Hello,

We publish coding games for children from five. For next year we need a talking floor robot. A child picks one of eight games, enters a route and starts it. The robot then drives the route over our printed boards and speaks. We plan 150,000 a year, and the same robot must serve every language.

The boards exist already. Their squares are 150 mm, and seams and loose cards stand up to 1 mm high. The robot must turn on the spot inside one square, cross a square in two seconds or less, and still stand in the right square after ten moves. It needs commands for forward, back, left, right, go, delete and one special action.

Our cardboard props weigh about 10 g. They plug into the hands, in an opening of 11 x 14 mm at least 6 mm deep, and the arms must stay where a child puts them. The costumes suit a figure up to 140 mm tall. The game box leaves 88 mm of depth for the robot. It should weigh under 350 g with its cells.

It runs on three AA cells, 4.5 V. If forgotten switched on for a month, it should still play. Speech should be clear at two metres. Children will push it along by hand and hold its wheels, and that must not break it.

It has to pass ASTM F963, including a 67 N pull for ten seconds on whatever sticks out, and IEC 62115: the battery cover opens only with a tool, and its fastener stays with the toy.

We are toy moulders and assemble by hand. Our moulds can have straight side slides, but no unscrewing or collapsing cores. Nothing should need adjusting on the line. The robot should cost us no more than 9 euros without cells.

Kind regards,
Product management

---

## A figure that turns inside its square

The robot pivots midway between two driven wheels, 64 mm apart. Its farthest point is a fist, about 46 mm out and 44 mm ahead: √(46² + 44²) = 64 mm, against the 75 mm that a square allows. A quarter turn is π × 64 / 4 = 50 mm at each tyre, or 144 degrees of both wheels in opposite ways.

The other cases are a weight of 2.9 N at 300 g, a 1 mm seam under any support, a wheel forced by hand, and 67 N on a fist or an ear.

## Layout choices

| Choice | Taken | Alternative | Why it loses |
|---|---|---|---|
| Cells | Upright in the back | Flat in the base | Three fill 50 x 44 mm of the 58 mm between the wheels, up to the axle's height, where the gears are |
| | | Flat over the gearbox | Three lie 44 mm deep, and the chest has about 35 mm behind the dial board; lifting the dial and all above it by 16 mm makes about 142 mm, over the limit |
| Motors | Side by side, head to tail | End to end | Two 25 mm cans and two 7 mm shafts need 64 mm; there are 58 |
| Distance | Counted by optical gates | Timed | Speed follows the cells' voltage; from 4.5 to 3 V a 150 mm step shrinks to about 100 |
| Body seam | Front and rear shell | Left and right shell | The seam would cross the face and the dial; the chosen one runs through shoulders and ears and traps both |
| Keys | One silicone mat | Seven soldered switches | A million switches a year to solder |

## Wheels strong enough for the board, weak enough for a child

Two seconds a square means at least 36 rpm on a 40 mm tyre. A 130-size motor runs near 6,000 rpm. Four spur stages, 10:30, 10:30, 11:35 and 11:36, give 3 × 3 × 35/11 × 36/11 = 93.7:1, so 64 rpm and 134 mm/s: 1.1 s a square. On nearly flat cells, at 3 V, it is 1.1 × 4.5 / 3 = 1.7 s. Last stages of 10:36 and 10:37 would fit the same shafts, but at their 119.9:1 a square would take 1.4 × 4.5 / 3 = 2.1 s there.

Torque is 0.4 mN m × 93.7 × 0.65 = 24 mN m a wheel, or 2.4 N at both tyres. Climbing a 1 mm edge takes about a third of the weight, 1 N.

A forced wheel would load the whole train, so the output gear is loose on its axle. A spring presses its six face teeth into a clutch plate, which slips at an estimated 55 mN m. That puts 55 / 9 = 6.1 N on the last teeth, which are 2 mm wide. The spring's fitted length sets the slip, so nobody adjusts it.

The axles run in moulded bores. The weight puts about 1.9 N on the outer one, and full drive torque raises that to an estimated 3.7 N. On some 1.1 mm of length this is 3.7 / (2.5 × 1.1) = 1.3 MPa at 8.4 mm/s, slow enough for greased acetal. Ball bearings would add 600,000 bought parts a year. Both sides share all gears, which saves moulds.

## Finding the right square

The second gear has twelve slots in an optical gate. It turns 10.4 times per wheel turn, which gives 250 edges, or 0.50 mm of travel each. A tyre stretched onto its rim grows to about 40.7 mm, so the controller must count nearly 2% less. There is no brake; the controller slows the motor and counts the overrun.

## Seams under the skids

With a rigid tail skid and tyres of 40 mm, a 1 mm seam would set the robot on its two skids and lift the tyres by 0.3 mm; their stretch only just makes up for that. The tail skid is therefore a sprung plunger with 1.5 mm of travel. It presses with at most 0.43 + 0.1 × 1 = 0.53 N on such a seam, and the tyres keep an estimated two thirds of the weight. The front skid is rigid and at least 0.5 mm off the floor.

## Arms and ears that get pulled

Each arm turns on a hollow peg, 10 mm across, trapped between the shells. An O-ring, squeezed by 18%, holds the pose with an estimated 200 mN m; a 10 g prop 100 mm out needs 10. A pull of 67 N across the fist bends the peg's neck to 67 × 34 / 91 = 25 MPa. The worst place in peg and arm is estimated at 32 MPa; ABS yields near 42. That estimate misses the notch at the neck: its fillet of 0.5 mm has a handbook factor of about 2, which makes 2 × 25 = 50 MPa. Before release the fillet must grow to 1.5 mm, which makes about 1.5 × 25 = 38 MPa. The shell's flare around it must grow as much, and the shoulder's wall must thicken by 1 mm, or the flare would use up the peg's bearing.

The ears are soft, and their tabs are pinned between the shells. Beside the pin's hole a tab has (7.4 − 2.9) × 4.4 = 20 mm², so it sees 3.4 MPa.

## Keys, dial and voice

The key deck leans 28 degrees to the back, so a child behind the robot sees arrows that match its own left and right. A key travels 1 mm and snaps at an estimated 1.1 N. The games are chosen on a chest dial, which turns a bought eight-place switch with its own detent.

A 29 mm speaker faces down through 37 holes. Speech sits in a flash memory, so a language is a file and not a mould.

## What each piece is made of

| Pieces | Material | Process | What it asks of the shape |
|---|---|---|---|
| Base, shells, crown, visor, door | ABS | injection moulded | 2.2 mm walls, door 1.6; draft; straight slides at most |
| Arms, dial, keys, light baffle, speaker clamp, wheels | ABS | injection moulded | flat rims and ridges where ultrasound welds arms and dial |
| Eye lens | PC | injection moulded | flange hidden behind the visor |
| Ears, tyres | TPE | injection moulded | tyre bore 0.9 mm under the rim |
| Key mat | silicone | pressed | 0.5 mm webs |
| Gear frames and covers, skids | acetal | injection moulded | bearings moulded in |
| Motor pinion, encoder and output gears | acetal | injection moulded | pin gates |
| First and third gears, clutch plate | PA6 | injection moulded | each meets acetal, not itself |
| Axles | steel C10C | cold headed | one collar, knurled seats |
| Battery contacts | steel DC01, nickelled | stamped | 0.3 mm strip, folded tags |
| Clutch, tail and cell springs | spring steel | coiled | wire of 0.25 to 0.45 mm |
| Boards | FR4 | etched, placed | flat outlines |

At 150,000 a year the moulds and dies spread thin, and turned axles would cost more than headed ones. One arm shell and one liner serve both sides.

Bought: cells, motors, optical gates, switches, speaker, the key mat's carbon pills, gear pins, O-rings, E-rings, screws, and the door's insert and washer.

## Leads and the order of assembly

No lead crosses a moving joint. The main board sits on the gearbox and has nine sockets; the eyes' pair runs on from the key board. The switch's pair crosses the left tyre in a trough on the gear cover.

1. Fit skids, speaker and switch to the base.
2. Screw the frames round the motors and press on both pinions while the frames are empty. Add gears, axles, covers and wheels.
3. Screw the gearbox to the base and the main board on top.
4. Fit face and dial to the front shell, and screw it to the base.
5. Push on the ears, plug the eyes' pair into the key board, snap in the crown with its keys, and wedge in the arms.
6. Plug in the other leads from behind and close the rear shell.
7. Put in the cells, lay the retaining washer in its well, hook in the door and drive its screw through the washer.

For service, door and cells come out first, because two of the rear shell's screws lie behind the cells. The shell then comes off and bares the main board's plugs.

## Check against the brief

| Target | Verdict |
|---|---|
| Turn inside 150 mm | Met without props: sweeps about 128 mm. With props it stays open: we have to ask you how far they reach, as only 75 mm from the pivot is free |
| Square in 2 s | Not shown yet: steady running takes 1.1 s on fresh cells and 1.7 s at 3 V, which leaves 0.3 s for load, starting and slowing. These are to be timed; if they take longer, the gear ratio must come down |
| Right square after ten moves | To be tested; the gates count overrun, but not the tyres' slip |
| 1 mm seams | To be tested |
| Seven commands, eight games | Met |
| Prop opening 11 x 14, 6 deep | Met: 11.7 x 14.7 mm at the mouth and 7 mm deep. Draft leaves 11.7 − 0.6 = 11.1 by 14.7 − 0.6 = 14.1 mm at 6 mm, where a mouth of 11 x 14 mm would leave only 10.4 x 13.4 mm; the props' fit is to be tested |
| Arms stay put | To be tested |
| 140 mm tall, 88 mm deep | Met: about 126 and 82 mm |
| Under 350 g | Estimated 300 g; to be weighed |
| A month switched on | To be tested; 10 µA × 720 h = 7 mAh |
| Speech at 2 m | To be tested |
| Forced wheels | To be tested; the slip torque holds only with the specified grease |
| 67 N pull | To be tested once the peg's fillet has grown; the arm has the least margin. The rest of ASTM F963, such as the drop test, is still to be run |
| Battery cover | Designed for it: captive screw and two tongues; to be tested, along with the other clauses of IEC 62115, such as heating |
| All languages | Met: speech is in memory |
| Slides only, no adjusting | No adjusting: met, as the spring's fitted length sets the clutch. Slides: designed for, but the draw of each mould is to be worked out with the toolmaker |
| 9 euros | Not costed, which must be done before release; served by shared gears and arms, headed axles, moulded bearings and the key mat |

The keys still have a weakness. A square press on the forward key passes ahead of the front skid's foot, at a lever of 34 mm, so the wheels lift at about 2.9 × 34.5 / 33.8 = 3 N. That is nearly three times what the key needs, but a rough child will tip the robot. The deck must come down to 12 degrees, at which a square press runs through the skid's foot, and the head's back must be filled out, or the two rear keys would overhang it. How the key board then fits under the crown, with the keys still facing the child, has to be worked out.

The model doesn't have this change yet: its deck is at 28 degrees, without the filled-out back of the head.

design.py (build123d, millimetres) builds the pieces and their assembly, and ends with product, the parts list, where each made piece names the folder of its shop programs. Its other words: bodies: what moves as one, the first standing still; joins: how the copies of a body hold; joints: a tree, each at 0 in the pose drawn; stops: copies that meet at the end of a range; couples: gears, screws, belts and cables; rolls: how it runs on the floor; springs: their two ends; cables: drawn only; order: each copy with the way it comes from, and how far; show: about six seconds of the product at work; along: threaded on before the wire is fixed; bends: pressed aside as the other moves; yearly: how many are made in a year; spec: the ratings, loads, sizes and flows of such a product; drives: what moves each axis. Part 1 of 3:

FILE: design.py
"""Super DOC, a talking floor robot: two geared wheel drives, seven keys, a mode dial and two posable arms."""
import math
from bisect import bisect
from functools import cache
from itertools import accumulate

from build123d import *


# Mouldings
WALL, THIN, RIB, DRAFT = 2.2, 1.6, 1.2, 0.6
SLOPE = math.tan(math.radians(DRAFT))
LAP, LIP, REBATE, GAP = 1.5, 1.2, 1.05, 0.1  # lap joints: their length, and how deep lip and rebate lie under the skin
BURIED = 1.6  # bosses and ribs end this deep under the skin
BIG_BOSS, BIG_PILOT, BIG_CLEAR, BIG_HEAD = 5.5, 2.1, 2.9, 5.2  # for 2.6 thread-forming screws
BOSS, PILOT, CLEAR, HEAD_ROOM = 4.6, 1.75, 2.4, 4.6  # for 2.2 thread-forming screws
BOARD, LEAD = 1.6, 0.3  # boards' thickness, and the least lead-in chamfer
DIRECTOR_W, DIRECTOR_H = 0.5, 0.35  # energy directors of the ultrasonic welds
CORNER_R, SMALL_R, CREASE_R = 0.75, 0.6, 1  # radii of inside corners between walls, about half a wall

# Skin. A row is: height, half width, front, back, where it is widest, how full its flank, face and back are, and its middle's x.
FLOOR = 3
TORSO = [(FLOOR, 39.5, -33.5, 32.5, 0, 0.7, 0.7, 0.66), (5, 42.5, -37.5, 35.5, 0, 0.7, 0.7, 0.66), (15, 44, -39.3, 36, 0, 0.7, 0.7, 0.66),
         (27, 43.5, -38.5, 35, 0, 0.7, 0.7, 0.66), (45, 38.5, -31.5, 26, 0, 0.72, 0.66, 0.66), (60, 34.5, -25.5, 21, 0, 0.76, 0.66, 0.66),
         (75, 31.5, -20.5, 18.5, 0, 0.76, 0.66, 0.66), (88, 31, -19.5, 18, 0, 0.76, 0.66, 0.66)]
POD = [(FLOOR, 9.5, -28, 17, -3, 0.75, 0.75, 0.68, 37), (5, 11.5, -30.5, 20, -3, 0.75, 0.75, 0.68, 37), (21, 12.5, -32, 21.5, -3, 0.75, 0.75, 0.68, 37),
       (33, 13, -29, 21, -3, 0.72, 0.72, 0.68, 37), (39, 13, -23.5, 17, -3, 0.68, 0.68, 0.65, 33), (44, 11.5, -17, 12, -3, 0.62, 0.62, 0.62, 29),
       (48, 7, -8, 6, -1, 0.56, 0.56, 0.56, 24)]
HEAD = [(81, 27, -18, 13, -3, 0.85, 0.62, 0.6), (81.5, 36, -28, 19, -4, 0.92, 0.62, 0.58), (86, 42, -33, 23, -4, 0.98, 0.68, 0.55),
        (92, 43.3, -33.5, 26, -4, 0.98, 0.68, 0.52), (104, 41.4, -32, 24, -8, 0.96, 0.68, 0.52), (114, 36, -28.5, 14, -12, 0.9, 0.66, 0.55),
        (122, 24.5, -24, 0, -14, 0.8, 0.6, 0.55), (125.5, 12, -19.5, -10, -15, 0.65, 0.56, 0.55), (125.7, 2, -16, -14, -15, 0.56, 0.56, 0.55)]
SKIRT = [(0, -38, 9), (17, -37, 10.5), (27, -34, 13), (35, -31, 16.5), (42, -29, 20), (47, -23, 24.5), (49, -13, 27.5), (50, 0, 28.5),
         (48, 14, 26), (40, 24, 18), (27, 30, 10), (14, 34, 8.5), (0, 35, 8.5)]  # the skirt's rim, front to back
SKIRT_TOP = max(z for x, y, z in SKIRT)
NECK_Z, EAR_Y = (77, 84), -4  # the shells part at y = 0, and above the neck at the ears
BROW_Y, EAR_Z = -18, 93.5  # the crown lies behind the brow and above the ears' middle
NOSE_AT, NOSE = (0, -32.5, 8.5), (12.5, 8.5, 7)
ARCH = [(-15, 6), (-11.5, 19), (-6, 25.5), (0, 27), (6, 25.5), (11.5, 19), (15, 6)]
ARCH_RISE, ETCH, BELT_Z, BELT_W, CHIN_Z = 0.7, 0.35, 51, 4.5, 76.5
WELT_W, WELT_RISE, WELT_END = 2, 0.5, -10  # the band along each pod's crease, and the y where it ends

# Face. The visor's outline lies in the plane VISOR_Y, and its seat tapers to VISOR_APEX.
VISOR_Y, VISOR_APEX = -30, (0, 10, 103)
VISOR = [(0, 127.5), (13, 126.5), (24, 124), (34, 119.5), (42, 112), (46, 104), (45, 96), (39, 91.5), (30, 90), (15, 89), (0, 88.5)]
EYE_X, EYE_Z, EYE_W, EYE_H, EYE_STRIPE = 18, 102.5, 14, 17, 1.7
LENS_Y, EYE_BOARD_Y, EYE_SCREW_X, EYE_BOARD = -24.5, -19.5, 6, (46, 13)
CUP_X, CUP_Z, CUP_Y, CUP_D = 31, 97, -14, 7.4  # the cups that the visor is screwed into, and their floor

# Ears, of a TPE of 90 Shore A, so that the fins give under a knock
EAR_BOSS, EAR_BOSS_X = (10, 21), 44
EAR = [(82, 0.6, -5, -3, -4, 0.56, 0.56, 0.56, 45.7), (82.3, 1.4, -7, -1, -4, 0.6, 0.6, 0.6, 45.8), (88, 1.9, -9, 1, -4, 0.65, 0.65, 0.65, 46.1),
       (96, 2, -9.5, 2.5, -4, 0.65, 0.65, 0.65, 46.3), (104, 1.7, -4, 4.5, 0, 0.6, 0.6, 0.6, 44.4), (111, 1.3, 2, 6.5, 4.5, 0.56, 0.56, 0.56, 41.3),
       (115, 0.9, 6, 8.5, 7.3, 0.56, 0.56, 0.56, 39.3), (115.5, 0.4, 7, 8, 7.5, 0.56, 0.56, 0.56, 39.1)]
# The root's inner face leaves room for the vestige of the crown's mould gate
EAR_ROOT = [(93.7, 1.7, -9.3, 0.8, -4, 0.85, 0.85, 0.85, 45.2), (97, 1.7, -9, 1, -3.3, 0.85, 0.85, 0.85, 44.8), (101, 1.6, -6, 1.5, -1.6, 0.7, 0.7, 0.7, 43.6),
            (103, 0.8, -2.5, 1, -0.5, 0.56, 0.56, 0.56, 43.5)]
EAR_TAB, EAR_TAB_X, EAR_PIN_X, EAR_PIN_Z, EAR_PIN_D, EAR_PIN_L = (4.4, 7.4), 31, 36, 89.4, 3, 7.5

# Arms. Their rows run forward from the shoulder: distance, half height, and bulge to each side of the parting.
SHOULDER_Z, SHOULDER_X, BARREL_R, ARM_DROOP = 66.5, 36.5, 10, {1: 8, -1: 10.5}
ARM_WALL, LINER, BALL_R, BALL_H = 1.8, 2.4, 8.4, 6.5
ARM = [(0, 6, -4.4, 4.4, 0, 0.6, 0.6, 0.6), (10, 6.7, -5.2, 5.2, 0, 0.6, 0.6, 0.6), (18, 8.3, -6.5, 6.5, 0, 0.62, 0.62, 0.62),
       (23, 9.5, -8, 8, 0, 0.65, 0.65, 0.65), (26, 8.3, -6.8, 6.8, 0, 0.65, 0.65, 0.65), (33, 7.5, -6, 6, 0, 0.65, 0.65, 0.65)]
FIST = [(24.5, 5, -3.5, 3.5, 0, 0.6, 0.6, 0.6), (25.5, 9, -7, 7, 0, 0.68, 0.68, 0.68), (30, 11.8, -9.8, 9.8, 0, 0.7, 0.7, 0.7),
        (38, 11.8, -9.8, 9.8, 0, 0.7, 0.7, 0.7), (43.5, 9.8, -7, 7, 0, 0.7, 0.7, 0.7), (44.5, 6, -3, 3, 0, 0.7, 0.7, 0.7)]
SOCKET_AT, SOCKET, SOCKET_RISE, SOCKET_SINK = 34, (11.7, 14.7), 2, 3.8  # the socket's draft leaves 11 x 14 at a depth of 6
KNUCKLE_AT, FINGER, FINGER_JOINT, CUFF_AT, WRIST_AT = 40, 4, 3.5, 19.5, 28.5
PEG_D, PEG_BORE, PEG_FLANGE, PEG_ROOT, PEG_PLAY, SPIGOT_H, SHOULDER_WALL = 10, 5, 15, 0.5, 0.15, 2.2, 3.4
RING_CORD, RING_SEAT, FLANGE_GAP = 1.5, 2.1, 0.2  # the legs of the ring's three-cornered seat squeeze it by 18%
ARM_SWING = (-18.8, 31)  # below level, from the head down to the wheel pod

# Chest dial
DIAL_AT, DIAL_TILT, DIAL_SET, MODES = (0, -30, 51.5), 22, 90, 8
BEZEL_R, DIAL_R, DOME_R, SEAT_ANGLE = 17.3, 15, 9.7, 25
DIAL_SHAFT, DIAL_FLAT, DIAL_BORE, DIAL_HUB, DIAL_BOARD_Z, DIAL_BOARD_R, DIAL_SCREW_X = 3, 0.8, 3.6, 6, -8.5, 12.5, 9.5
HUB_FLANGE, HUB_FLANGE_Z, HUB_SPIGOT, DOME_Z, POINTER_Z = 8.6, (-2.2, -1.1), 4.4, 0.2, 1.4
DIAL_GATE_R, GATE_WELL, GATE_SINK, DOME_RELIEF = 7.2, 2.6, 0.5, 0.3  # room for the vestige of the plate's mould gate
LUG_X, LUG_H, LUG_T, DIAL_KEY = (6.6, 12.1, 14.3), 5.6, 1.4, (2, 12, 14.2)  # the lugs that the dial is screwed to, and its key

# Keys, on a deck that slopes to the back
DECK_AT, DECK_TILT = (0, 3, 115.2), 28
KEY_PITCH, KEY_RISE, KEY_PLAY, KEY_TRAVEL, KEY_PRELOAD, KEY_D, KEY_BOARD_Z = 11.5, 1.2, 0.25, 1, 0.2, 8, -7.5
PILL_D, PILL_H, PILL_Z = 3, 0.5, KEY_TRAVEL + KEY_PRELOAD
WEB_T, WEB_L, WEB_ANGLE, WEB_R, VENT = 0.5, 2.6, 35, 4.3, (1, 0.4)  # in silicone of 45 Shore A a dome snaps at 1.1 N, and falls to 0.6 N
ARROWS = [(KEY_PITCH * math.cos(math.radians(a)), KEY_PITCH * math.sin(math.radians(a)), a) for a in (-90, 90, 0, 180)]
BUTTONS = [(0, 0), (12, 11), (-12, 11)]
KEY_SCREWS, KEY_BOARD, KEY_FLANGE, MAT = [(11, -11), (-11, -11), (20.5, 4), (-20.5, 4)], (48, 34), 1, 1
KEY_BRIM = 0.75  # how far a flange stands out; neighbouring flanges pass each other at the ends of their play
HOOK_X, HOOK_Y, HOOK_Z, LIP_BREAK = 11, 23, -15.1, (-9, 7.5)
CATCH_Y, CATCH_Z, BARB = -10, -28, 0.6

# Battery bay for three IEC LR6 (AA) cells
CELL_D, CELL_L, CELL_PITCH, CELL_Y = 14.3, 50.3, 14.7, 25.5
BAY_X, BAY_Y, BAY_Z, BAY_R = 22.2, 18.1, (15, 69.5), 7.5
BAY_MID, DOOR_Y = sum(BAY_Z) / 2, CELL_Y + BAY_R
DOOR_SCREW_Z, TOWER_R, TONGUE_Y, TONGUE_W = 75.5, 4.7, (30.6, 32), 4.6
STRIP, STRIP_R, CONTACT_W, CONTACT_H, PLATE_Y, FOOT_W, TAG_Y, TAG_L = 0.3, 0.3, 8, 12, 0.1, 3, -1.4, 2.5
FOOT_SLOT, KEEPER_GAP, KEEPER_T, KEEPER_H = 0.45, 0.4, 0.8, 3
CELL_SPRING_D, CELL_SPRING_WIRE, CELL_SPRING_L = 4.8, 0.45, BAY_Z[1] - BAY_Z[0] - 2 * STRIP - CELL_L
RAMP_W, RAMP_L, RAMP_ANGLE, LEAD_FORKS = 3, 2.2, 15, (32, 62)
INSERT_D, INSERT_SEAT, INSERT_L, INSERT_Y = 3.5, 3.1, 4, 29.4
INSERT_FLOOR, DOOR_SCREW_L, WAIST_D, WAIST_L = INSERT_Y - INSERT_L - 1, 8, 1.9, DOOR_Y + THIN - INSERT_Y
WASHER_D, WASHER_T, WASHER_WELL = 5, 0.5, 5.2

# Screws of the housing
SHELL_SCREWS = [(s * x, y, z) for x, y, z in ((22, -11, 86.5), (18.5, -6, 62)) for s in (1, -1)]
POD_SCREW_X, POD_SCREW_Y, POD_SCREW_Z = 41.2, {-1: -18, 1: 11}, 27

# Wheels, skids, speaker and switch
TRACK, TYRE_D, TYRE_W, RIM_D, AXLE_D, AXLE_X = 64, 40, 4, 34, 2.5, (12.9, 35)  # narrow tyres clear the creases behind the pods
AXLE_Z, WHEEL_SEAT_D = TYRE_D / 2, 2.3
HUB_X, WEB_X, FLANGE_D, HUB_D, HUB_CAP, WHEEL_WALL, TYRE_STRETCH = 28.7, 29, 36, 5.4, 1, 1.5, 0.45
SKID_D, SKID_H, SKID_STEM, SKID_GRIP, STAKE_D, STAKE_H = 7, 2.5, 2.6, 3.4, 4, 0.6
SKID_AT, TAIL_Y, TAIL_TRAVEL, TAIL_D = (0, -33, FLOOR), 29.5, 1.5, 4.8  # the rear skid gives way, so that the tyres keep their load on seams up to 1.5
TAIL_SPRING_Z, TAIL_SPRING_D, TAIL_SPRING_WIRE = (3.9, 8.1), 4.6, 0.25
TAIL_TOP = TAIL_SPRING_Z[1] + RIB
SPEAKER_Y, SPEAKER_D, SPEAKER_Z, SPEAKER_H, MAGNET_D, CLAMP_X, CLAMP_Y = 11, 29, 5.5, 4.8, 15, 17.6, 12.5
CLAMP_W, CLAMP_T, PIP_D, PIP_H = 5.6, 1.2, 3, 0.35
SOUND_HOLE, SOUND_PITCH = 2.5, 3.8
SWITCH_AT, SWITCH_EARS, SWITCH_THROW = (41.2, -3.5, 12), 15, 3

# Gear train, module 0.5, 93.7:1
# Teeth, pins, bearings and the clutch's dogs are greased with a silicone grease, NLGI 2; the encoder's slots stay clean.
MODULE, SHIFT, CENTRE_PLAY, BACKLASH, PRESSURE = 0.5, 0.3, 0.05, 0.03, 20
TEETH = {"first": 30, "second": 30, "third": 35, "output": 36}
PINION = {"first": 10, "second": 10, "third": 11, "output": 11}  # teeth of the pinion that drives each wheel
RATIO = math.prod(n / PINION[gear] for gear, n in TEETH.items())
MOTOR_RPM, MOTOR_TORQUE, EFFICIENCY, CLUTCH_TORQUE = 6000, 0.0004, 0.65, 0.055  # torques in N m
FACES = {"first": (15.2, 17, 19.7), "second": (17.5, 19.3, 22.2), "third": (19.8, 21.8, 25), "output": (22.8, 24.8, 26.8)}  # wheel from, wheel to, pinion or clutch to
PIN_D, PIN_L, PIN_BOSS, PIN_X = 1.5, 10, 3.6, {"first": 13.4, "second": 14.6, "third": 17}
PIN_BORE, PIN_SEAT, PIN_PRESS, AXLE_BORE = PIN_D + 0.12, PIN_D + 0.14, PIN_D - 0.04, AXLE_D + 0.12
MOTOR_X, MOTOR_D, MOTOR_FLAT, MOTOR_NOSE, MOTOR_TAIL, MOTOR_SHAFT, PINION_X = 12.5, 20, 15, 6, 10, 2, (15, 20.4)  # 130 can
SHAFT_END = MOTOR_X + 7
FRAME_X, SPLIT_X, COVER_X, CASE_WALL, CRADLE_X = (12.6, 14.6), 22, (27, 28.5), 1.4, 9.6
POCKET_R, MOTOR_POCKET_R = {"first": 8.4, "second": 8.4, "third": 9.9, "output": 10.2}, 4
COLLAR_X, COLLAR_D, CLUTCH_D, CLUTCH_SEAT, DOGS, DOG_H, SPRING_D, SPRING_WIRE = (26.4, 26.9), 4.6, 10, 2.7, 6, 0.6, 3.9, 0.45
GROOVE_X, GEAR_HUB_X, GEAR_HUB_D = 15.8, 21.2, 4.2
CLIP_BORE, CLIP_D, CLIP_T, GROOVE_W = 2, 5, 0.4, 0.5  # E-ring JIS B 2805, size 2, and its groove
SPRING_X = GROOVE_X + CLIP_T
SLOTS, BEAM_R, GATE_ANGLE, GATE_R, GATE_W, GATE_T, GATE_GAP = 12, 4.9, 135, (3.9, 8.4, 10.3), 6.4, 4, 3
GATE_X = sum(FACES["second"][:2]) / 2
CASE_SCREWS, FRAME_SCREWS = [(12.3, 26.2), (-16.6, 10.6), (-26, 31.5)], [(5, 26), (-21, 32.5)]
DOWELS, DOWEL_D, DOWEL_L, DOWEL_SLOT, POST_COLLAR = [(-9.3, 10.4), (-7.2, 41.6)], 2.4, 5.5, 0.4, 1.5
GUARD_ANGLE, GUARD_R, GUARD_X, GUARD_W, GUARD_SLOT = 124, 21.3, 37, 7, 2.1  # the trough that takes the switch's leads over the tyre
FOOT_X, FOOT_Y, FOOT_Z, FOOT_PILOTS, POST_PILOT = 25, (-23, 12.5), 7, (5.5, 7.5), 7

# Main board, and the sockets and wire holes of all boards, each in its board's own x and y
MAIN_Z, MAIN_X, MAIN_Y, MAIN_SCREW_Y, MAIN_NOTCH = 45.5, 28.5, (-16.5, 14), 9, (10, 4.5)
SOCKETS = {"battery": (10, -3.2), "switch": (24.5, -3), "left motor": (9, 11), "right motor": (-9, 11), "speaker": (-16, 11),
           "left gate": (18.5, -13.3), "right gate": (-18.5, -13.3), "dial": (-10, -13.3), "head": (4, -13.3)}
HEAD_SOCKET, EYE_SOCKET, EYE_WIRES, DIAL_WIRES, WIRE_PITCH = (0, 3), (0, -11), (0, -3.5), (0, 9), 2


def polar(centre, distance, angle):
    return (centre[0] + distance * math.cos(math.radians(angle)), centre[1] + distance * math.sin(math.radians(angle)))


# Shafts of the gearbox, as (y, z), and the way from each wheel to the pinion that drives it
CENTRES = {gear: MODULE * (n + PINION[gear]) / 2 + CENTRE_PLAY for gear, n in TEETH.items()}
TOWARD, MOTOR_ANGLE = {"output": 90, "third": 180, "second": 240}, {1: 216, -1: 324}
SHAFT = {"output": (0, AXLE_Z)}
for driven, driver in (("output", "third"), ("third", "second"), ("second", "first")):
    SHAFT[driver] = polar(SHAFT[driven], CENTRES[driven], TOWARD[driven])
MOTOR_AT = {side: polar(SHAFT["first"], CENTRES["first"], angle) for side, angle in MOTOR_ANGLE.items()}

DIAL = Plane(DIAL_AT, (1, 0, 0), (0, -math.cos(math.radians(DIAL_TILT)), math.sin(math.radians(DIAL_TILT))))
DECK = Plane(DECK_AT, (1, 0, 0), (0, math.sin(math.radians(DECK_TILT)), math.cos(math.radians(DECK_TILT))))
UP, DOWN, FORE, AFT = (0, 0, 1), (0, 0, -1), (0, -1, 0), (0, 1, 0)
CUT, KEEP = Mode.SUBTRACT, Mode.INTERSECT
ON = (Align.CENTER, Align.CENTER, Align.MIN)


# ---------------------------------------------------------------- bodies that the pieces are cut from

def block(x0, x1, y0, y1, z0, z1):
    return Solid.make_box(abs(x1 - x0), abs(y1 - y0), abs(z1 - z0), Plane((min(x0, x1), min(y0, y1), min(z0, z1))))


def peg(start, way, d, length, draft=DRAFT):
    """A boss or a core pin, d across at its start, that widens along its way by the draft."""
    plane = Plane(start, z_dir=way)
    if not draft:
        return Solid.make_cylinder(d / 2, length, plane)
    return Solid.make_cone(d / 2, d / 2 + length * math.tan(math.radians(draft)), length, plane)


def hole(mouth, way, d, depth):
    """A core pin that narrows along its way by the draft, and is d across at half its depth."""
    return peg(Vector(mouth) + Vector(way) * depth, -Vector(way), d - depth * SLOPE, depth)


def funnel(mouth, way, d, size=LEAD):
    """The lead-in of a hole."""
    return Solid.make_cone(d / 2 + size, d / 2 - GAP, size + GAP, Plane(mouth, z_dir=way))


def pilot(tip, way, d, length, size=LEAD, draft=DRAFT):
    """A peg with a chamfer at its tip."""
    return Solid.make_cone(d / 2 - size, d / 2, size, Plane(tip, z_dir=way)).fuse(peg(Vector(tip) + Vector(way) * size, way, d, length - size, draft))


def director(middle, along, length):
    """A ridge on a level face. Ultrasound melts it into the mating piece, until the two faces meet; it is drawn as moulded."""
    along = Vector(along).normalized()
    with BuildPart() as ridge:
        with BuildSketch(Plane(middle, Vector(UP).cross(along), along)):
            Polygon((-DIRECTOR_W / 2, 0), (DIRECTOR_W / 2, 0), (0, DIRECTOR_H), align=None)
        extrude(amount=length / 2, both=True)
    return ridge.part


def prism(sketch, way, length):
    return Compound([Solid.extrude(face, Vector(way) * length) for face in sketch.faces()])


def upright(y):
    """The plane across the robot at y: its x is x, its y is z, and its normal points forward."""
    return Plane.XZ.offset(-y)


def faired(rows):
    """Close rows on a fair curve: the corners between the given rows are cut again and again."""
    for _ in range(6):
        cuts = [[a + (b - a) * t for a, b in zip(p, q)] for p, q in zip(rows, rows[1:]) for t in (0.25, 0.75)]
        rows = [rows[0], *cuts[1:-1], rows[-1]]
    return rows


def section(z, half, front, back, widest, flank, face, rear, middle=0):
    """One level of a body: two curves from the back to the front, and their mirror images."""
    quarters = [[(0, back), (rear * half, back), (half, widest + rear * (back - widest)), (half, widest)],
                [(half, widest), (half, widest + flank * (front - widest)), (face * half, front), (0, front)]]
    side = Wire([Edge.make_bezier(*((x, y, z) for x, y in poles)) for poles in quarters])
    points = [side.position_at(k / 12) for k in range(13)]
    points += [Vector(-p.X, p.Y, z) for p in points[-2:0:-1]]
    start = 19 if middle else 0  # a body beside the middle closes on its inner side
    points = [p + Vector(middle, 0, 0) for p in points[start:] + points[:start]]
    return Wire([Edge.make_spline(points, periodic=True, parameters=list(range(25)))])


def lofted(rows, depth=0.0, count=24):
    """The smooth solid through the rows, or the one that lies so deep under its skin."""
    fine = faired(rows)
    low, high = fine[0][0], fine[-1][0]
    run = [0, *accumulate(math.dist(a[:3], b[:3]) for a, b in zip(fine, fine[1:]))]
    sections = []
    for k in range(count):
        row = fine[bisect(run, run[-1] * k / (count - 1) + 1e-9) - 1]
        if depth:
            z = low + depth + (row[0] - low) * (1 - 2 * depth / (high - low))
            near = [(r, math.sqrt(max(depth**2 - (r[0] - z) ** 2, 0))) for r in fine if abs(r[0] - z) <= depth + 1e-6]
            row = [z, min(r[1] - d for r, d in near), max(r[2] + d for r, d in near), min(r[3] - d for r, d in near), *row[4:]]
        sections.append(section(*row))
    return Solid.make_loft(sections)


def ovoid(centre, radii, grow=0.0):
    x, y, z = (r + grow for r in radii)
    ball = Solid.make_sphere(1).rotate(Axis.Z, 90)
    return ball.transform_geometry(Matrix([[x, 0, 0, centre[0]], [0, y, 0, centre[1]], [0, 0, z, centre[2]]]))


@cache
def head(depth=0.0):
    return lofted(HEAD, depth)


@cache
def bell(depth=0.0):
    """The torso with its two wheel pods."""
    pod = lofted(POD, depth)
    return lofted(TORSO, depth).fuse(pod, pod.mirror(Plane.YZ))


@cache
def figure(depth=0.0):
    return bell(depth).fuse(head(depth))


def skirt_rim(rise=0.0, side=1, span=(0.7, 1.3)):
    """The ring-shaped face through the skirt's rim, when that is raised by rise. It closes away from the given side."""
    rim = SKIRT + [(-x, y, z) for x, y, z in SKIRT[-2:0:-1]]
    start = 0 if side > 0 else len(SKIRT)
    rim = rim[start:] + rim[:start]
    rings = [Edge.make_spline([(x * k, y * k, z + rise) for x, y, z in rim], periodic=True, parameters=list(range(len(rim) + 1))) for k in span]
    return Face.make_surface_from_curves(*rings)


def beside_skirt(rise, reach, side=1, spread=1.3):
    """The ring that lies above (reach > 0) or below the raised rim."""
    return Solid.extrude(skirt_rim(rise, side, ((0.7 if reach > 0 else 0.8) - rise / 100, spread + rise / 50)), (0, 0, reach))


def beside_parting(side, shift=0.0):
    """All that lies ahead of (-1) or behind (1) the parting of the shells, when that is moved back by shift."""
    line = [(shift, -30), (shift, NECK_Z[0]), (EAR_Y + shift, NECK_Z[1]), (EAR_Y + shift, 160)]
    outline = Wire.make_polygon([(-85, y, z) for y, z in line + [(side * 85, 160), (side * 85, -30)]])
    return Solid.extrude(Face(outline), (170, 0, 0))


def crown_zone(grow=0.0):
    """All that lies behind the brow and above the ears' middle."""
    with BuildPart() as zone:
        with BuildSketch(Plane.YZ) as side:
            Polygon((BROW_Y - grow, 170), *((y, EAR_Z - grow + (y - EAR_Y) * 1.5 * SLOPE) for y in (BROW_Y - grow, 90)), (90, 170), align=None)
            fillet(side.vertices().sort_by_distance((BROW_Y, EAR_Z))[0], 10 + grow)
        extrude(amount=90, both=True)
    return zone.part


def visor_cone(shrink=0.0):
    """The tapered seat of the visor."""
    outline = VISOR[::-1] + [(-x, z) for x, z in VISOR[1:-1]]
    apex = Vector(VISOR_APEX) - Vector(0, shrink, 0)
    rings = [[apex + (Vector(x, VISOR_Y - shrink, z) - apex) * k for x, z in outline] for k in (0.55, 1.6)]
    return Solid.make_loft([Wire([Edge.make_spline(ring, periodic=True)]) for ring in rings], ruled=True)


def barrel(side, depth=0.0):
    """The shoulder: a barrel with a collar where it leaves the chest."""
    end, r = SHOULDER_X - (depth + SHOULDER_WALL - WALL if depth else 0), BARREL_R - depth
    if depth:
        outline = [(end, r - 1), (end - 0.05, r), (22, r + 0.6)]
    else:
        outline = [(end, PEG_D / 2 + 1), (end - 0.15, r - 1.2), (end - 1, r - 0.4), (32.5, r), (32, r + 0.8), (22, r + 0.8)]
    with BuildPart() as shoulder:
        with BuildSketch(Plane.XY.offset(SHOULDER_Z)):
            Polygon(*((side * x, y) for x, y in [(22, 0), (end, 0), *outline]), align=None)
        revolve(axis=Axis((0, 0, SHOULDER_Z), (1, 0, 0)))
    return shoulder.part


def ear_boss(side, depth=0.0):
    with BuildPart() as boss:
        with BuildSketch(Plane.YZ.offset(side * 33)):
            with Locations((EAR_Y, EAR_Z)):
                SlotOverall(EAR_BOSS[1] - 2 * depth, EAR_BOSS[0] - 2 * depth, rotation=90)
        extrude(amount=side * 15)
        add(peg((side * (EAR_BOSS_X - 60), EAR_Y, 70), UP, 2 * (60 - depth), 50, 0), mode=KEEP)
    return boss.part


def dial_seat(shrink=0.0):
    """The tapered seat of the dial plate, wide enough to draw straight forward."""
    slope = math.tan(math.radians(SEAT_ANGLE))
    return Solid.make_cone(DIAL_R - shrink - 6 * slope, DIAL_R - shrink + 2 * slope, 8, DIAL.offset(-6))


@cache
def white_shell(side):
    """The bare wall of the front (-1) or rear (1) shell, with its lap joints, shoulders and ear bosses."""
    laps = [beside_skirt(LAP + GAP, -45, side), crown_zone(LAP + GAP)]
    with BuildPart() as shell:
        add(bell())
        add(head())
        fillet(shell.edges(Select.NEW), CREASE_R)
        add([barrel(s) for s in (1, -1)] + [ear_boss(s) for s in (1, -1)])
        if side < 0:
            add(block(-60, 60, -60, 5, BELT_Z - BELT_W / 2, BELT_Z + BELT_W / 2).cut(lofted(TORSO, ETCH)), mode=CUT)
            add(front_relief())
            creases = shell.edges(Select.NEW).filter_by(lambda edge: edge.length > 20).sort_by(Axis.X)
            fillet([creases.first, creases.last], CREASE_R)  # between the welts and the pods
        else:
            add(backpack())
            fillet(shell.edges(Select.NEW), CORNER_R)
            # Tower for the door's screw
            extrude(tower_outline(DOOR_Y), amount=DOOR_Y - 14, taper=-DRAFT)
            fillet(shell.edges(Select.NEW).filter_by(lambda edge: edge.center().Y < DOOR_Y - 1), SMALL_R)
        add([beside_skirt(0, -40, side), crown_zone(), block(-60, 60, -60, 60, 0, FLOOR + 4)], mode=CUT)
        if side < 0:
            lip = beside_parting(-1, LAP).cut(beside_skirt(LAP + 2 * GAP, -50, side), crown_zone(LAP + 2 * GAP))
            add(beside_parting(1).cut(figure(LIP) & lip), mode=CUT)
        else:
            add(beside_parting(-1), mode=CUT)
            laps.append(beside_parting(-1, LAP + GAP))
        add(figure(REBATE) & laps[0].fuse(*laps[1:]), mode=CUT)
        add(room(side), mode=CUT)
    return shell.part


def room(side, grow=0.0):
    """The room inside the front (-1) or rear (1) shell, grown into its walls."""
    with BuildPart() as inside:
        add(figure(WALL - grow))
        add([barrel(s, WALL - grow) for s in (1, -1)] + [ear_boss(s, THIN - grow) for s in (1, -1)])
        if side > 0:
            add(block(-BAY_X - grow, BAY_X + grow, 6, BAY_Y, 30, BAY_Z[1] + grow))
            add([bay_box(THIN - grow, BAY_Y - THIN + grow), bay_box(2 * THIN - grow, CELL_Y - RIB + grow)], mode=CUT)
    return inside.part


def front_relief():
    """What stands out of the chest: the dial's bezel, the arch over the nose and the welts along the pods."""
    with BuildPart() as arch:
        with BuildSketch(upright(-32)):
            with BuildLine():
                Spline(*ARCH)
                Line(ARCH[-1], ARCH[0])
            make_face()
        extrude(amount=12)
        add(lofted(TORSO).translate((0, -ARCH_RISE, 0)), mode=KEEP)
    bezel = Solid.make_cone(BEZEL_R + 5 * math.tan(math.radians(SEAT_ANGLE)), BEZEL_R, 5, DIAL.offset(-4.7))
    welt = lofted(POD).translate((-WELT_W, -WELT_RISE, WELT_RISE)) & lofted(TORSO).translate((0, -WELT_RISE, 0)) & block(0, 60, -60, WELT_END, FLOOR + 3, 60)
    return [arch.part, bezel, welt, welt.mirror(Plane.YZ)]


def bay_box(grow, start):
    """The battery bay's outline, grown all round, from start out to the back, with draft."""
    with BuildPart() as box:
        with BuildSketch(upright(start)):
            with Locations((0, BAY_MID)):
                RectangleRounded(2 * (BAY_X + grow), BAY_Z[1] - BAY_Z[0] + 2 * grow, 2 if grow else 0.8)
        extrude(amount=start - 45, taper=-DRAFT)
    return box.part


def door_section(grow, z0, z1):
    """The door's inner section, grown, between two heights."""
    with BuildPart() as bar:
        with BuildSketch(Plane.XY.offset(z0)) as plan:
            with Locations((0, CELL_Y - 3)):
                Rectangle(2 * (BAY_X + grow), 3 + BAY_R + grow, align=(Align.CENTER, Align.MIN))
            fillet(plan.vertices().group_by(Axis.Y)[-1], BAY_R + grow - 0.2)
        extrude(amount=z1 - z0)
    return bar.part


def tower_outline(y):
    with BuildSketch(upright(y)) as tower:
        with Locations((0, DOOR_SCREW_Z - 4)):
            SlotCenterToCenter(8, 2 * TOWER_R, rotation=90)
        with Locations((0, BAY_Z[1] + 0.5)):
            Rectangle(20, 20, align=(Align.CENTER, Align.MAX), mode=CUT)
    return tower.sketch


def backpack():
    """The box that stands out of the back for the cells; the door's seat cuts it to length."""
    with BuildPart() as pack:
        with BuildSketch(upright(DOOR_Y)):
            with Locations((0, BAY_MID)):
                RectangleRounded(2 * (BAY_X + THIN), BAY_Z[1] - BAY_Z[0] + 2 * THIN, 1.5)
        extrude(amount=DOOR_Y - 8, taper=-DRAFT)
        extrude(pack.faces().sort_by(Axis.Y)[-1], amount=6, taper=DRAFT)
    return pack.part


# ---------------------------------------------------------------- housing

def shoulder_bore(side, grow=0.0):
    """The peg's bearing and the cone that closes on the friction ring. It flares at the seam, so that no edge scrapes the ring"""
    bore, flange = PEG_D / 2 + PEG_PLAY + grow, SHOULDER_X - SHOULDER_WALL - FLANGE_GAP
    rim, mouth = PEG_D / 2 + RING_SEAT - FLANGE_GAP / 2 + grow, bore + PEG_ROOT
    steps = [(flange - 1, rim), (flange + FLANGE_GAP / 2, rim), (flange + RING_SEAT - PEG_PLAY, bore), (SHOULDER_X - PEG_ROOT, bore), (SHOULDER_X, mouth), (SHOULDER_X + 2, mouth)]
    with BuildPart() as seat:
        with BuildSketch(Plane.XY.offset(SHOULDER_Z)):
            Polygon(*((side * x, r) for x, r in [(steps[0][0], 0), *steps, (steps[-1][0], 0)]), align=None)
        revolve(axis=Axis((0, 0, SHOULDER_Z), (1, 0, 0)))
        sections = [Wire.make_polygon([(side * x, y, SHOULDER_Z + s * (r + flare)) for s in (1, -1) for x, r in steps[::s]]) for y, flare in ((-2.5, -0.8), (0, 0.5), (2.5, -0.8))]
        add(Solid.make_loft(sections, ruled=True))
    return seat.part


def shoulder_and_ear_holes():
    w, h = (size / 2 + GAP for size in EAR_TAB)
    return [shoulder_bore(s) for s in (1, -1)] + [
        block(s * (EAR_BOSS_X - 3), s * (EAR_BOSS_X + 2), EAR_Y - w, EAR_Y + w, EAR_PIN_Z - h, EAR_Z + 1) for s in (1, -1)]


def ear_posts(side):
    """The front (-1) shell's pins through the ears' tabs, or the rear (1) shell's sockets over them, each webbed to the wall"""
    y, way = EAR_Y + side * (EAR_TAB[0] / 2 + GAP), (0, side, 0)
    tip = (EAR_PIN_X, EAR_Y - EAR_TAB[0] / 2 + EAR_PIN_L, EAR_PIN_Z)
    with BuildPart() as post:
        with BuildSketch(upright(y)):
            with Locations((EAR_PIN_X, EAR_PIN_Z)):
                Circle(EAR_PIN_D / 2 + (RIB + GAP if side > 0 else 0.6))
                Rectangle(10, RIB + GAP, align=(Align.MIN, Align.CENTER))
        extrude(amount=-side * 22, taper=-DRAFT)
        add(head(BURIED).fuse(ear_boss(1, 1)), mode=KEEP)
        add(crown_zone(LAP + 2 * GAP), mode=CUT)
        if side < 0:
            add(pilot(tip, FORE, EAR_PIN_D - GAP, EAR_PIN_L + 1, 0.5))
        else:
            add([hole((EAR_PIN_X, y, EAR_PIN_Z), way, EAR_PIN_D + GAP, EAR_PIN_L - 1), funnel((EAR_PIN_X, y, EAR_PIN_Z), way, EAR_PIN_D + GAP, 0.4)], mode=CUT)
    return [post.part, post.part.mirror(Plane.YZ)]


def visor_rib(side):
    with BuildPart() as rib:
        with BuildSketch(upright(CUP_Y + THIN)):
            with Locations((side * CUP_X, CUP_Z - CUP_D / 2 + 0.8)):
                Rectangle(THIN, 14, align=(Align.CENTER, Align.MAX))
        extrude(amount=20, taper=-DRAFT)
        add(head(BURIED), mode=KEEP)
    return rib.part


def visor_cup(side):
    """It stands on a rib behind the visor's window, and takes the visor's boss and screw. The crown's catch snaps over its slanted mouth"""
    x = side * CUP_X
    with BuildPart() as cup:
        add(peg((x, CUP_Y + THIN, CUP_Z), FORE, CUP_D, 10))
        add(DECK.location * block(-60, 60, -60, CATCH_Y, -60, 0), mode=CUT)
        add([peg((x, CUP_Y, CUP_Z), FORE, BOSS + 0.2, 10, 2), peg((x, CUP_Y - 1, CUP_Z), AFT, CLEAR, 4, 0)], mode=CUT)
    return cup.part


LUG_Z = DIAL.from_local_coords((0, 0, DIAL_BOARD_Z + LUG_T / 2)).Z


def dial_lug(side):
    """A foot behind the dial's seat. One screw clamps it between the dial board and the plate's boss"""
    toe, heel, back = (side * x for x in LUG_X)
    with BuildPart() as lug:
        with BuildSketch(upright(-19)):
            with Locations(((toe + back) / 2, LUG_Z)):
                Rectangle(abs(back - toe), LUG_H)
        extrude(amount=12, taper=-DRAFT)
        add(DIAL.location * block(-20, 20, -20, 20, DIAL_BOARD_Z, -2.5), mode=KEEP)
        add(DIAL.location * block(0, heel, -20, 20, DIAL_BOARD_Z + LUG_T, 0), mode=CUT)
        with BuildSketch(upright(-19)):
            with Locations((side * DIAL_SCREW_X, LUG_Z)):
                SlotOverall(CLEAR + 0.4, CLEAR, rotation=90)
        extrude(amount=8, mode=CUT)
    return lug.part


def dial_key(play=0.0, depth=3.4):
    """It clocks the dial plate in the shell"""
    width, inner, outer = DIAL_KEY
    return block(-width / 2 - play, width / 2 + play, inner - 10 * play, outer + play, -depth, 0.3 - THIN)


def pod_bosses(side):
    """Two bosses that hang in the pods for the screws from the base"""
    x, y, z = POD_SCREW_X, POD_SCREW_Y[side], POD_SCREW_Z
    return [(peg((s * x, y, z), UP, BIG_BOSS, 25) & bell(BURIED)).cut(hole((s * x, y, z), UP, BIG_PILOT, 8)) for s in (1, -1)]


def make_front_shell():
    with BuildPart() as shell:
        add(white_shell(-1))
        # Screw bosses
        bosses = [peg(at, FORE, BIG_BOSS, 30) for at in SHELL_SCREWS] + [peg((x, y - 1, z - 2.4), FORE, 3, 30) for x, y, z in SHELL_SCREWS if z > NECK_Z[1]]
        add([boss & figure(BURIED) for boss in bosses] + pod_bosses(-1) + ear_posts(-1))
        add([visor_rib(s) for s in (1, -1)] + [dial_lug(s) for s in (1, -1)])
        add([hole(at, FORE, BIG_PILOT, 15 if at[2] > NECK_Z[1] else 13.5) for at in SHELL_SCREWS], mode=CUT)
        add([visor_cone(), dial_seat(), DIAL.location * dial_key(GAP, 6), ovoid(NOSE_AT, NOSE, 0.15)], mode=CUT)
        add([visor_cup(s) for s in (1, -1)])
        # Shallow slot under the chin
        with BuildSketch(upright(-12), mode=Mode.PRIVATE) as chin:
            with Locations((0, CHIN_Z)):
                SlotOverall(11, 1.8)
        add(prism(chin.sketch, FORE, 10).cut(lofted(TORSO, 2 * ETCH)), mode=CUT)
        add(shoulder_and_ear_holes(), mode=CUT)
    return shell.part


CONTACTS = [(-CELL_PITCH / 2, BAY_Z[1], -1), (CELL_PITCH / 2, BAY_Z[0], 1), (CELL_PITCH, BAY_Z[1], -1), (-CELL_PITCH, BAY_Z[0], 1)]  # two bridges, plus, minus


def ramps(span):
    """The x of a contact's ramps, one under each cell."""
    return sorted({-span / 2, span / 2})


def ramp_groove(x):
    """The groove in an end wall of the bay that a contact's ramp is folded into"""
    top, depth = PLATE_Y + CONTACT_H, (RAMP_L + GAP) * math.sin(math.radians(RAMP_ANGLE))
    with BuildPart() as groove:
        with BuildSketch(Plane.YZ.offset(x)):
            Polygon((top - 0.3, 0.05), polar((top, 0), RAMP_L + GAP, -RAMP_ANGLE), (top + 5, -depth - 0.05), (top + 5, 0.05), align=None)
        extrude(amount=RAMP_W / 2 + 0.15, both=True)
    return groove.part


CONTACT_PLACES = [Plane((x, BAY_Y, z), (way, 0, 0), (0, 0, way)).location for x, z, way in CONTACTS]


def make_rear_shell():
    low, high = BAY_Z
    with BuildPart() as shell:
        add(white_shell(1))
        # Screw tubes
        tubes = [peg((x, y, z), AFT, BIG_HEAD + 2 * RIB, BAY_Y - 0.5 - y) for x, y, z in SHELL_SCREWS if z < high]
        tubes += [peg((x, y, z), AFT, BIG_HEAD + 2 * RIB, 45) & figure(BURIED) for x, y, z in SHELL_SCREWS if z > high]
        # Bosses in the pods, and ledges over the crown's hooks
        add(tubes + pod_bosses(1) + ear_posts(1) + [ledge(s) & head(BURIED) for s in (1, -1)])
        # Forks that grip the cells' long lead
        with BuildSketch(upright(BAY_Y - 1)):
            with Locations(*((0, z) for z in LEAD_FORKS)), GridLocations(1 + THIN, 1, 2, 1):
                Rectangle(THIN, 3)
        extrude(amount=3.6, taper=1)
        # Seat of the door: only the bay's end walls stand inside it
        with BuildSketch(upright(CELL_Y), mode=Mode.PRIVATE) as outline:
            with Locations((0, low - THIN - 0.15)):
                Rectangle(2 * (BAY_X + THIN + 0.4), high - low + 2 * THIN + 1.15, align=(Align.CENTER, Align.MIN))
        seat = extrude(outline.sketch, amount=-20, taper=-DRAFT, mode=Mode.PRIVATE)
        add(seat.cut(door_section(-GAP, 0, 90), block(-TOWER_R - 1, TOWER_R + 1, 0, DOOR_Y - GAP, high, 90)), mode=CUT)
        # The bay. Its floor has round corners, except where the contacts lie against the end walls
        bay, contacts = bay_box(0, BAY_Y), CELL_PITCH + CONTACT_W / 2 + 0.3
        add([bay.fillet(CORNER_R, bay.edges().group_by(Axis.Y)[0]), bay & block(-contacts, contacts, 0, CELL_Y, 0, 90)], mode=CUT)
        # Ribs that keep the contacts against the end walls, chamfered so that a cell's shoulder slides past
        for z, way in ((low, 1), (high, -1)):
            rib = [(-0.5, 0), (KEEPER_H, 0.06), (KEEPER_H, 0.4), (KEEPER_H - 1.2, KEEPER_T - 0.04), (-0.5, KEEPER_T)]
            with BuildSketch(Plane.YZ):
                Polygon(*((BAY_Y + y, z + way * (KEEPER_GAP + t)) for y, t in rib), align=None)
            extrude(amount=CELL_PITCH + CONTACT_W / 2, both=True)
        add([place * ramp_groove(x) for place, span in zip(CONTACT_PLACES, (CELL_PITCH, CELL_PITCH, 0, 0)) for x in ramps(span)], mode=CUT)
        # Slots for the contacts' feet and the door's tongues
        w = FOOT_W / 2 + 0.15
        slots = [block(x - w, x + w, BAY_Y - 2, BAY_Y + 1, z, z + FOOT_SLOT * way) for x, z, way in CONTACTS]
        for s in (1, -1):
            x0, x1 = (s * CELL_PITCH / 2 + k * (TONGUE_W / 2 + 0.2) for k in (-1, 1))
            slots += [tongue_pocket(s), block(x0, x1, TONGUE_Y[0] - 0.2, 40, low - THIN - 0.3, low + 1)]
        add(slots, mode=CUT)
        # Well for the door screw's retaining washer, and under it the blind seat of an M2.5 heat-set insert, 0.4 under its knurl
        bores = [peg((0, INSERT_Y, DOOR_SCREW_Z), AFT, WASHER_WELL, 5), peg((0, INSERT_FLOOR, DOOR_SCREW_Z), AFT, INSERT_SEAT, INSERT_L + 2, 0),
                 peg((0, INSERT_FLOOR - RIB, DOOR_SCREW_Z), FORE, 6, 12)]
        # Bores of the screw tubes
        for x, y, z in SHELL_SCREWS:
            bores += [peg((x, y + WALL, z), AFT, BIG_HEAD, 45 if z > high else 26), peg((x, y - 1, z), AFT, BIG_CLEAR, 4, 0)]
        add(bores + shoulder_and_ear_holes(), mode=CUT)
    return shell.part


def tongue_pocket(side, grow=0.0):
    with BuildPart() as pocket:
        with BuildSketch(upright(TONGUE_Y[1] + GAP + grow)):
            with Locations((side * CELL_PITCH / 2, BAY_Z[0] - THIN - 0.3)):
                Rectangle(TONGUE_W + 0.4 + 2 * grow, 1.7 + grow, align=(Align.CENTER, Align.MAX))
        extrude(amount=2.5)
        extrude(pocket.faces().sort_by(Axis.Y)[0], amount=7, taper=-1)
    return pocket.part


def ledge(side):
    tip = DECK.from_local_coords((0, HOOK_Y + 1, HOOK_Z + GAP))
    root = DECK.from_local_coords((0, HOOK_Y + 10, HOOK_Z + GAP))
    with BuildPart() as wedge:
        with BuildSketch(Plane.YZ.offset(side * HOOK_X)):
            Polygon((tip.Y, tip.Z), (root.Y, root.Z), (root.Y, tip.Z + 1.1), (tip.Y, tip.Z + 1), align=None)
        extrude(amount=1.5, both=True)
    return wedge.part


def make_battery_door():
    low, high = BAY_Z[0] - THIN, BAY_Z[1] + THIN
    with BuildPart() as door:
        add(door_section(THIN, low, high))
        extrude(tower_outline(DOOR_Y), amount=-THIN)
        add([door_section(0, low - 1, high + 1), block(-30, 30, 0, CELL_Y, 0, 90)], mode=CUT)
        # Tongues that hook behind the shell
        for s in (1, -1):
            with BuildSketch(Plane.YZ.offset(s * CELL_PITCH / 2)):
                Polygon((TONGUE_Y[0], low + THIN), (TONGUE_Y[0], low - 1.6), (TONGUE_Y[1] - 0.4, low - 1.6), (TONGUE_Y[1], low - 1), (TONGUE_Y[1], low),
                        (DOOR_Y + 0.5, low), (DOOR_Y + 0.5, low + THIN), align=None)
            extrude(amount=TONGUE_W / 2, both=True)
        # Thumb grip
        with BuildSketch(upright(DOOR_Y + THIN)):
            with Locations((0, low + 12)), GridLocations(1, 3, 1, 4):
                SlotOverall(16, 1.4)
        extrude(amount=ETCH, mode=CUT)
        add(peg((0, DOOR_Y - 1, DOOR_SCREW_Z), AFT, 2.7, 4, 0), mode=CUT)
    return door.part


POD_SCREWS = [(s * POD_SCREW_X, y) for y in POD_SCREW_Y.values() for s in (1, -1)]
FOOT_SCREWS = [(s * FOOT_X, y) for y in FOOT_Y for s in (1, -1)]


CLAMP_SCREWS = [(s * CLAMP_X, CLAMP_Y, SPEAKER_Z + SPEAKER_H) for s in (1, -1)]
SWITCH_SCREWS = [(SWITCH_AT[0], SWITCH_AT[1] + s * SWITCH_EARS / 2, SWITCH_AT[2]) for s in (1, -1)]


def nose():
    return ovoid(NOSE_AT, NOSE) & block(-20, 20, -50, -28, FLOOR + 0.2, 30)


def base_bosses():
    """All that stands on the floor of the base"""
    root = FLOOR + BURIED
    with BuildPart() as bosses:
        # Wells for the screws of the shells and of the gearbox
        add([peg((x, y, POD_SCREW_Z), DOWN, BIG_HEAD + 2, POD_SCREW_Z - root) for x, y in POD_SCREWS])
        for x, y in POD_SCREWS:
            toward = Vector(math.copysign(2.6, x), math.copysign(0.9, y))
            add(peg(Vector(x, y, POD_SCREW_Z - 2) + toward * 1.35, DOWN, 4.2, POD_SCREW_Z - 2 - root) & bell(BURIED))  # ties it to the wall
        add([peg((x, y, FOOT_Z), DOWN, HEAD_ROOM + 2.2, FOOT_Z - root, 0) for x, y in FOOT_SCREWS])
        # Bosses of the speaker's clamp and of the switch, the latter tied to the wells
        add([peg(top, DOWN, BOSS, top[2] - root) for top in CLAMP_SCREWS + SWITCH_SCREWS])
        for (x, y, z), well in zip(SWITCH_SCREWS, (POD_SCREW_Y[1], POD_SCREW_Y[-1])):
            add(block(x - 1.3, x + 1.3, y, well, root, root + 3.5))
        # Seat of the speaker, socket of the front skid, and well of the rear one
        with BuildSketch(Plane.XY.offset(root)):
            with Locations((0, SPEAKER_Y)):
                Circle(SPEAKER_D / 2 + 0.15 + RIB)
                Circle(SPEAKER_D / 2 - 1.2, mode=CUT)
        extrude(amount=2.8)
        add(peg((0, SKID_AT[1], FLOOR + SKID_GRIP), DOWN, SKID_STEM + 2, FLOOR + SKID_GRIP - root, 0))
        add([peg((0, TAIL_Y, TAIL_TOP), DOWN, TAIL_D + 3, TAIL_TOP - root), block(-2.5, 2.5, TAIL_Y, 36, root, TAIL_TOP) & bell(BURIED)])
    return bosses.part


def base_holes():
    with BuildPart() as holes:
        # Sound holes, and openings for the wheels and the switch
        with BuildSketch(Plane.XY.offset(FLOOR - 1)):
            with Locations((0, SPEAKER_Y)):
                Circle(SOUND_HOLE / 2)
                for ring in (1, 2, 3):
                    with PolarLocations(ring * SOUND_PITCH, ring * 6):
                        Circle(SOUND_HOLE / 2)
            with Locations((TRACK / 2 - 0.1, 0), (0.1 - TRACK / 2, 0)):
                RectangleRounded(TYRE_W + 2.8, 32, 1.5)
        extrude(amount=WALL + 1.2)
        # The switch's knob ends flush with the floor, in a dish for the fingertip
        for z, length in ((FLOOR - 0.5, SWITCH_THROW + 10), (FLOOR + WALL + 0.2, SWITCH_THROW + 4.6)):
            with BuildSketch(Plane.XY.offset(z)):
                with Locations(SWITCH_AT[:2]):
                    RectangleRounded(4.4 + 0.4 * (z < FLOOR), length, 1)
        loft()
        for x, y in POD_SCREWS:
            add([peg((x, y, POD_SCREW_Z - WALL), DOWN, BIG_HEAD, POD_SCREW_Z), peg((x, y, POD_SCREW_Z - 3), UP, BIG_CLEAR, 4, 0)])
        for x, y in FOOT_SCREWS:
            add([peg((x, y, FOOT_Z - THIN), DOWN, HEAD_ROOM, 3, 0), peg((x, y, FLOOR), UP, CLEAR, 6, 0)])
        add([hole(top, DOWN, PILOT, top[2] - FLOOR - RIB) for top in CLAMP_SCREWS + SWITCH_SCREWS])
        add([peg((0, SKID_AT[1], 0), UP, SKID_STEM + GAP, 8, 0), funnel(SKID_AT, UP, SKID_STEM + GAP), peg((0, SPEAKER_Y, SPEAKER_Z), UP, SPEAKER_D + 0.3, 5, 0)])
        add([peg((0, TAIL_Y, TAIL_SPRING_Z[1]), DOWN, TAIL_D + 0.2, 7), peg((0, TAIL_Y, FLOOR), UP, SKID_STEM + 0.2, TAIL_TOP, 0)])
    return holes.part


def make_base():
    with BuildPart() as base:
        add(bell())
        # The rim, with an upright lip inside the shells
        lip = prism((skirt_rim(span=(0.8, 1.2)) & bell(LIP)).translate((0, 0, -1)), UP, LAP + 1)
        add([beside_skirt(0, 100).cut(lip), block(-60, 60, -60, 60, SKIRT_TOP + 2 * LAP, 100)], mode=CUT)
        add(bell(WALL), mode=CUT)
        add(nose().cut(lofted(TORSO, BURIED)))
        add(base_bosses())
        add(base_holes(), mode=CUT)
    return base.part


@cache
def decked_head(depth=0.0):
    return head(depth).cut(DECK.location * block(-60, 60, -60, 60, -depth, 30))


def arrow_outline(grow):
    with BuildSketch() as arrow:
        Polygon((3.2, 0), (-1.4, 3.2), (-1.4, -3.2), align=None)
        offset(amount=1.8 + grow)
    return arrow.sketch

def hook(side):
    """A rib under the crown's rear edge, with a toe that goes under the rear shell's ledge"""
    with BuildPart() as rib:
        with BuildSketch(Plane.YZ.offset(side * HOOK_X)):
            Polygon((HOOK_Y - 3, -1), (HOOK_Y - 3, HOOK_Z - 2), (HOOK_Y + 3.5, HOOK_Z - 2), (HOOK_Y + 3.5, HOOK_Z), (HOOK_Y, HOOK_Z), (HOOK_Y, HOOK_Z + 1.3),
                    polar((HOOK_Y, HOOK_Z + 1.3), 12, DECK_TILT + 8), (HOOK_Y + 9.7, -1), align=None)
        extrude(amount=THIN / 2, both=True)
        draft(rib.faces().filter_by(Axis.X), Plane.XY.offset(HOOK_Z), -DRAFT)
    return DECK.location * rib.part


def catch(side):
    """A blade under the crown that snaps over the visor's cup, and keeps the crown on until the back is closed"""
    flank, face = CUP_X - CUP_D / 2 - 0.2, CATCH_Y - 0.15
    outline = [(flank, face + 3), (flank, face), (flank + 0.2 + BARB, face), (flank + 0.2 + BARB, face - 0.6), (flank - 0.3, face - 2.5), (flank - RIB, face - 2.5), (flank - RIB, face + 3)]
    with BuildPart() as blade:
        with BuildSketch(DECK.offset(CATCH_Z)):
            Polygon(*((side * x, y) for x, y in outline[::-side]), align=None)
        extrude(amount=-CATCH_Z)
        draft(blade.faces().filter_by(Axis(DECK.origin, DECK.z_dir), reverse=True), DECK.offset(CATCH_Z), -DRAFT)
    return blade.part


def make_crown():
    with BuildPart() as crown:
        add(decked_head())
        add(block(-60, 60, -60, 60, 70, 140).cut(crown_zone()).cut(head(LIP) & crown_zone(LAP).cut(DECK.location * block(-60, 60, *LIP_BREAK, -60, 0))), mode=CUT)
        add(decked_head(WALL), mode=CUT)
        for s in (1, -1):
            add([hook(s) & decked_head(BURIED), catch(s) & decked_head(BURIED)])
        # Bosses for the key board, with a shoulder that clamps the mat
        for x, y in KEY_SCREWS:
            boss = peg((x, y, KEY_BOARD_Z + 1), UP, BOSS + 0.8, 7).fuse(peg((x, y, KEY_BOARD_Z), UP, BOSS - 0.6, 1.5, 0)).cut(hole((x, y, KEY_BOARD_Z), UP, PILOT, 5.6))
            add((DECK.location * boss) & decked_head(BURIED))
        # Openings for the keys
        with BuildSketch(DECK.offset(1)):
            with Locations(*BUTTONS):
                Circle(KEY_D / 2 + KEY_PLAY)
            for x, y, angle in ARROWS:
                with Locations(Location((x, y), angle)):
                    add(arrow_outline(KEY_PLAY))
        extrude(amount=-WALL - 2, mode=CUT)
    return crown.part


def eyes(y, length, grow):
    """Both eyes' ovals, grown, from y over a length along y; they narrow on the way by 2 degrees."""
    ends = ((y, grow), (y + length, grow - abs(length) * math.tan(math.radians(2))))
    return [Solid.make_loft([Wire.make_ellipse(EYE_H / 2 + g, EYE_W / 2 + g, Plane((s * EYE_X, at, EYE_Z), UP, FORE)) for at, g in ends], ruled=True) for s in (1, -1)]


def make_visor():
    with BuildPart() as visor:
        add(head() & visor_cone(0.06))
        add(head(WALL), mode=CUT)
        # Bosses for the eye board and for the shell's cups, and a rib that the lens lies on
        for s in (1, -1):
            add(peg((s * EYE_SCREW_X, EYE_BOARD_Y, EYE_Z), FORE, BOSS, 15) & head(BURIED))
            add(pilot((s * CUP_X, CUP_Y, CUP_Z), FORE, BOSS, 18, 0.4) & head(BURIED))
            add(hole((s * CUP_X, CUP_Y, CUP_Z), FORE, PILOT - 0.05, 13), mode=CUT)
        with BuildSketch(upright(LENS_Y), mode=Mode.PRIVATE) as rib:
            with Locations((0, EYE_Z)):
                Rectangle(19, RIB)
        add(extrude(rib.sketch, amount=12, taper=-DRAFT, mode=Mode.PRIVATE) & head(BURIED - 0.2))
        add([hole((s * EYE_SCREW_X, EYE_BOARD_Y, EYE_Z), FORE, PILOT, 10) for s in (1, -1)] + eyes(LENS_Y, -15, 0.35), mode=CUT)
    return visor.part


def spectacles(y, grow):
    """Both eyes and the bridge between them, with holes for the visor's bosses."""
    with BuildSketch(upright(y)) as plate:
        with Locations((EYE_X, EYE_Z), (-EYE_X, EYE_Z)):
            Ellipse(EYE_W / 2 + grow, EYE_H / 2 + grow)
        with Locations((0, EYE_Z)):
            Rectangle(2 * EYE_X, 9)
            with GridLocations(2 * EYE_SCREW_X, 1, 2, 1):
                Circle(BOSS / 2 + 0.2, mode=CUT)
    return plate.sketch


def make_eye_lens():
    with BuildPart() as lens:
        add(eyes(LENS_Y, -15, 0.25))
        add(head(), mode=KEEP)
        # Stripes that spread the light
        stripes = [block(-30, 30, -40, LENS_Y - 1, EYE_Z + k * EYE_STRIPE - 0.35, EYE_Z + k * EYE_STRIPE + 0.35) for k in range(-4, 5)]
        add([stripe.cut(head(ETCH)) for stripe in stripes], mode=CUT)
        extrude(spectacles(LENS_Y, 0.8), amount=-RIB)
        # Hollows for the light, with round corners
        for hollow in (eye & head(WALL) for eye in eyes(LENS_Y + 2, -15, 0.3 - RIB)):
            add(hollow.fillet(SMALL_R, hollow.faces().sort_by(Axis.Y)[0].edges()), mode=CUT)
    return lens.part


def make_light_baffle():
    with BuildPart() as baffle:
        extrude(spectacles(LENS_Y + RIB, 0.8), amount=-RIB)
        add(eyes(LENS_Y + RIB, EYE_BOARD_Y - LENS_Y - RIB, 0.3))
        add(eyes(EYE_BOARD_Y + 1, -8, -0.9), mode=CUT)
    return baffle.part


def make_left_ear():
    with BuildPart() as ear:
        add([lofted(EAR, count=18), lofted(EAR_ROOT, count=8)])
        # Tab, with an eye that grips the shell's pin
        with BuildSketch(upright(EAR_Y)):
            with Locations((EAR_TAB_X, EAR_PIN_Z)):
                RectangleRounded(EAR_BOSS_X + 2.5 - EAR_TAB_X, EAR_TAB[1], 1, align=(Align.MIN, Align.CENTER))
            with Locations((EAR_PIN_X, EAR_PIN_Z)):
                Circle(EAR_PIN_D / 2 - 0.05, mode=CUT)
        extrude(amount=EAR_TAB[0] / 2, both=True)
    return ear.part


def make_right_ear():
    with BuildPart() as ear:
        add(make_left_ear())
        mirror(about=Plane.YZ, mode=Mode.REPLACE)
    return ear.part


ALONG_ARM = Plane((0, 0, 0), (0, 1, 0), (1, 0, 0)).location


@cache
def arm_body(depth=0.0):
    """Shoulder ball, arm and fist, whole on both sides of the parting: x along the arm, z outward."""
    ball = ovoid((0, 0, 0), (BALL_R, BALL_R, BALL_H), -depth)
    return ball.fuse(ALONG_ARM * lofted(ARM, depth, 14), ALONG_ARM * lofted(FIST, depth, 16))


def make_arm_shell():
    with BuildPart() as shell:
        add(arm_body())
        # Knuckles, and the gaps between the fingers
        marks = block(KNUCKLE_AT - 0.4, KNUCKLE_AT + 0.4, -15, 15, 0.8, 15).fuse(*(block(KNUCKLE_AT, 50, k * FINGER - 0.4, k * FINGER + 0.4, -1, 15) for k in (-1, 0, 1)))
        add(marks.fuse(block(WRIST_AT - 0.4, WRIST_AT + 0.4, -15, 15, 0.8, 15)).cut(ALONG_ARM * lofted(FIST, ETCH, 16)), mode=CUT)
        # The step of the fingers' joints, and the seam of the cuff
        add(block(KNUCKLE_AT, 50, -15, 15, FINGER_JOINT, 15).cut(ALONG_ARM * lofted(FIST, 0.2, 16)), mode=CUT)
        add(block(CUFF_AT - 0.4, CUFF_AT + 0.4, -15, 15, 0.8, 15).cut(ALONG_ARM * lofted(ARM, ETCH, 14)), mode=CUT)
        add(block(-20, 60, -20, 20, -20, 0), mode=CUT)
        add(arm_body(ARM_WALL), mode=CUT)
    return shell.part


PEG_END = -LINER - GAP - SHOULDER_WALL - FLANGE_GAP  # where the shoulder peg's flange begins
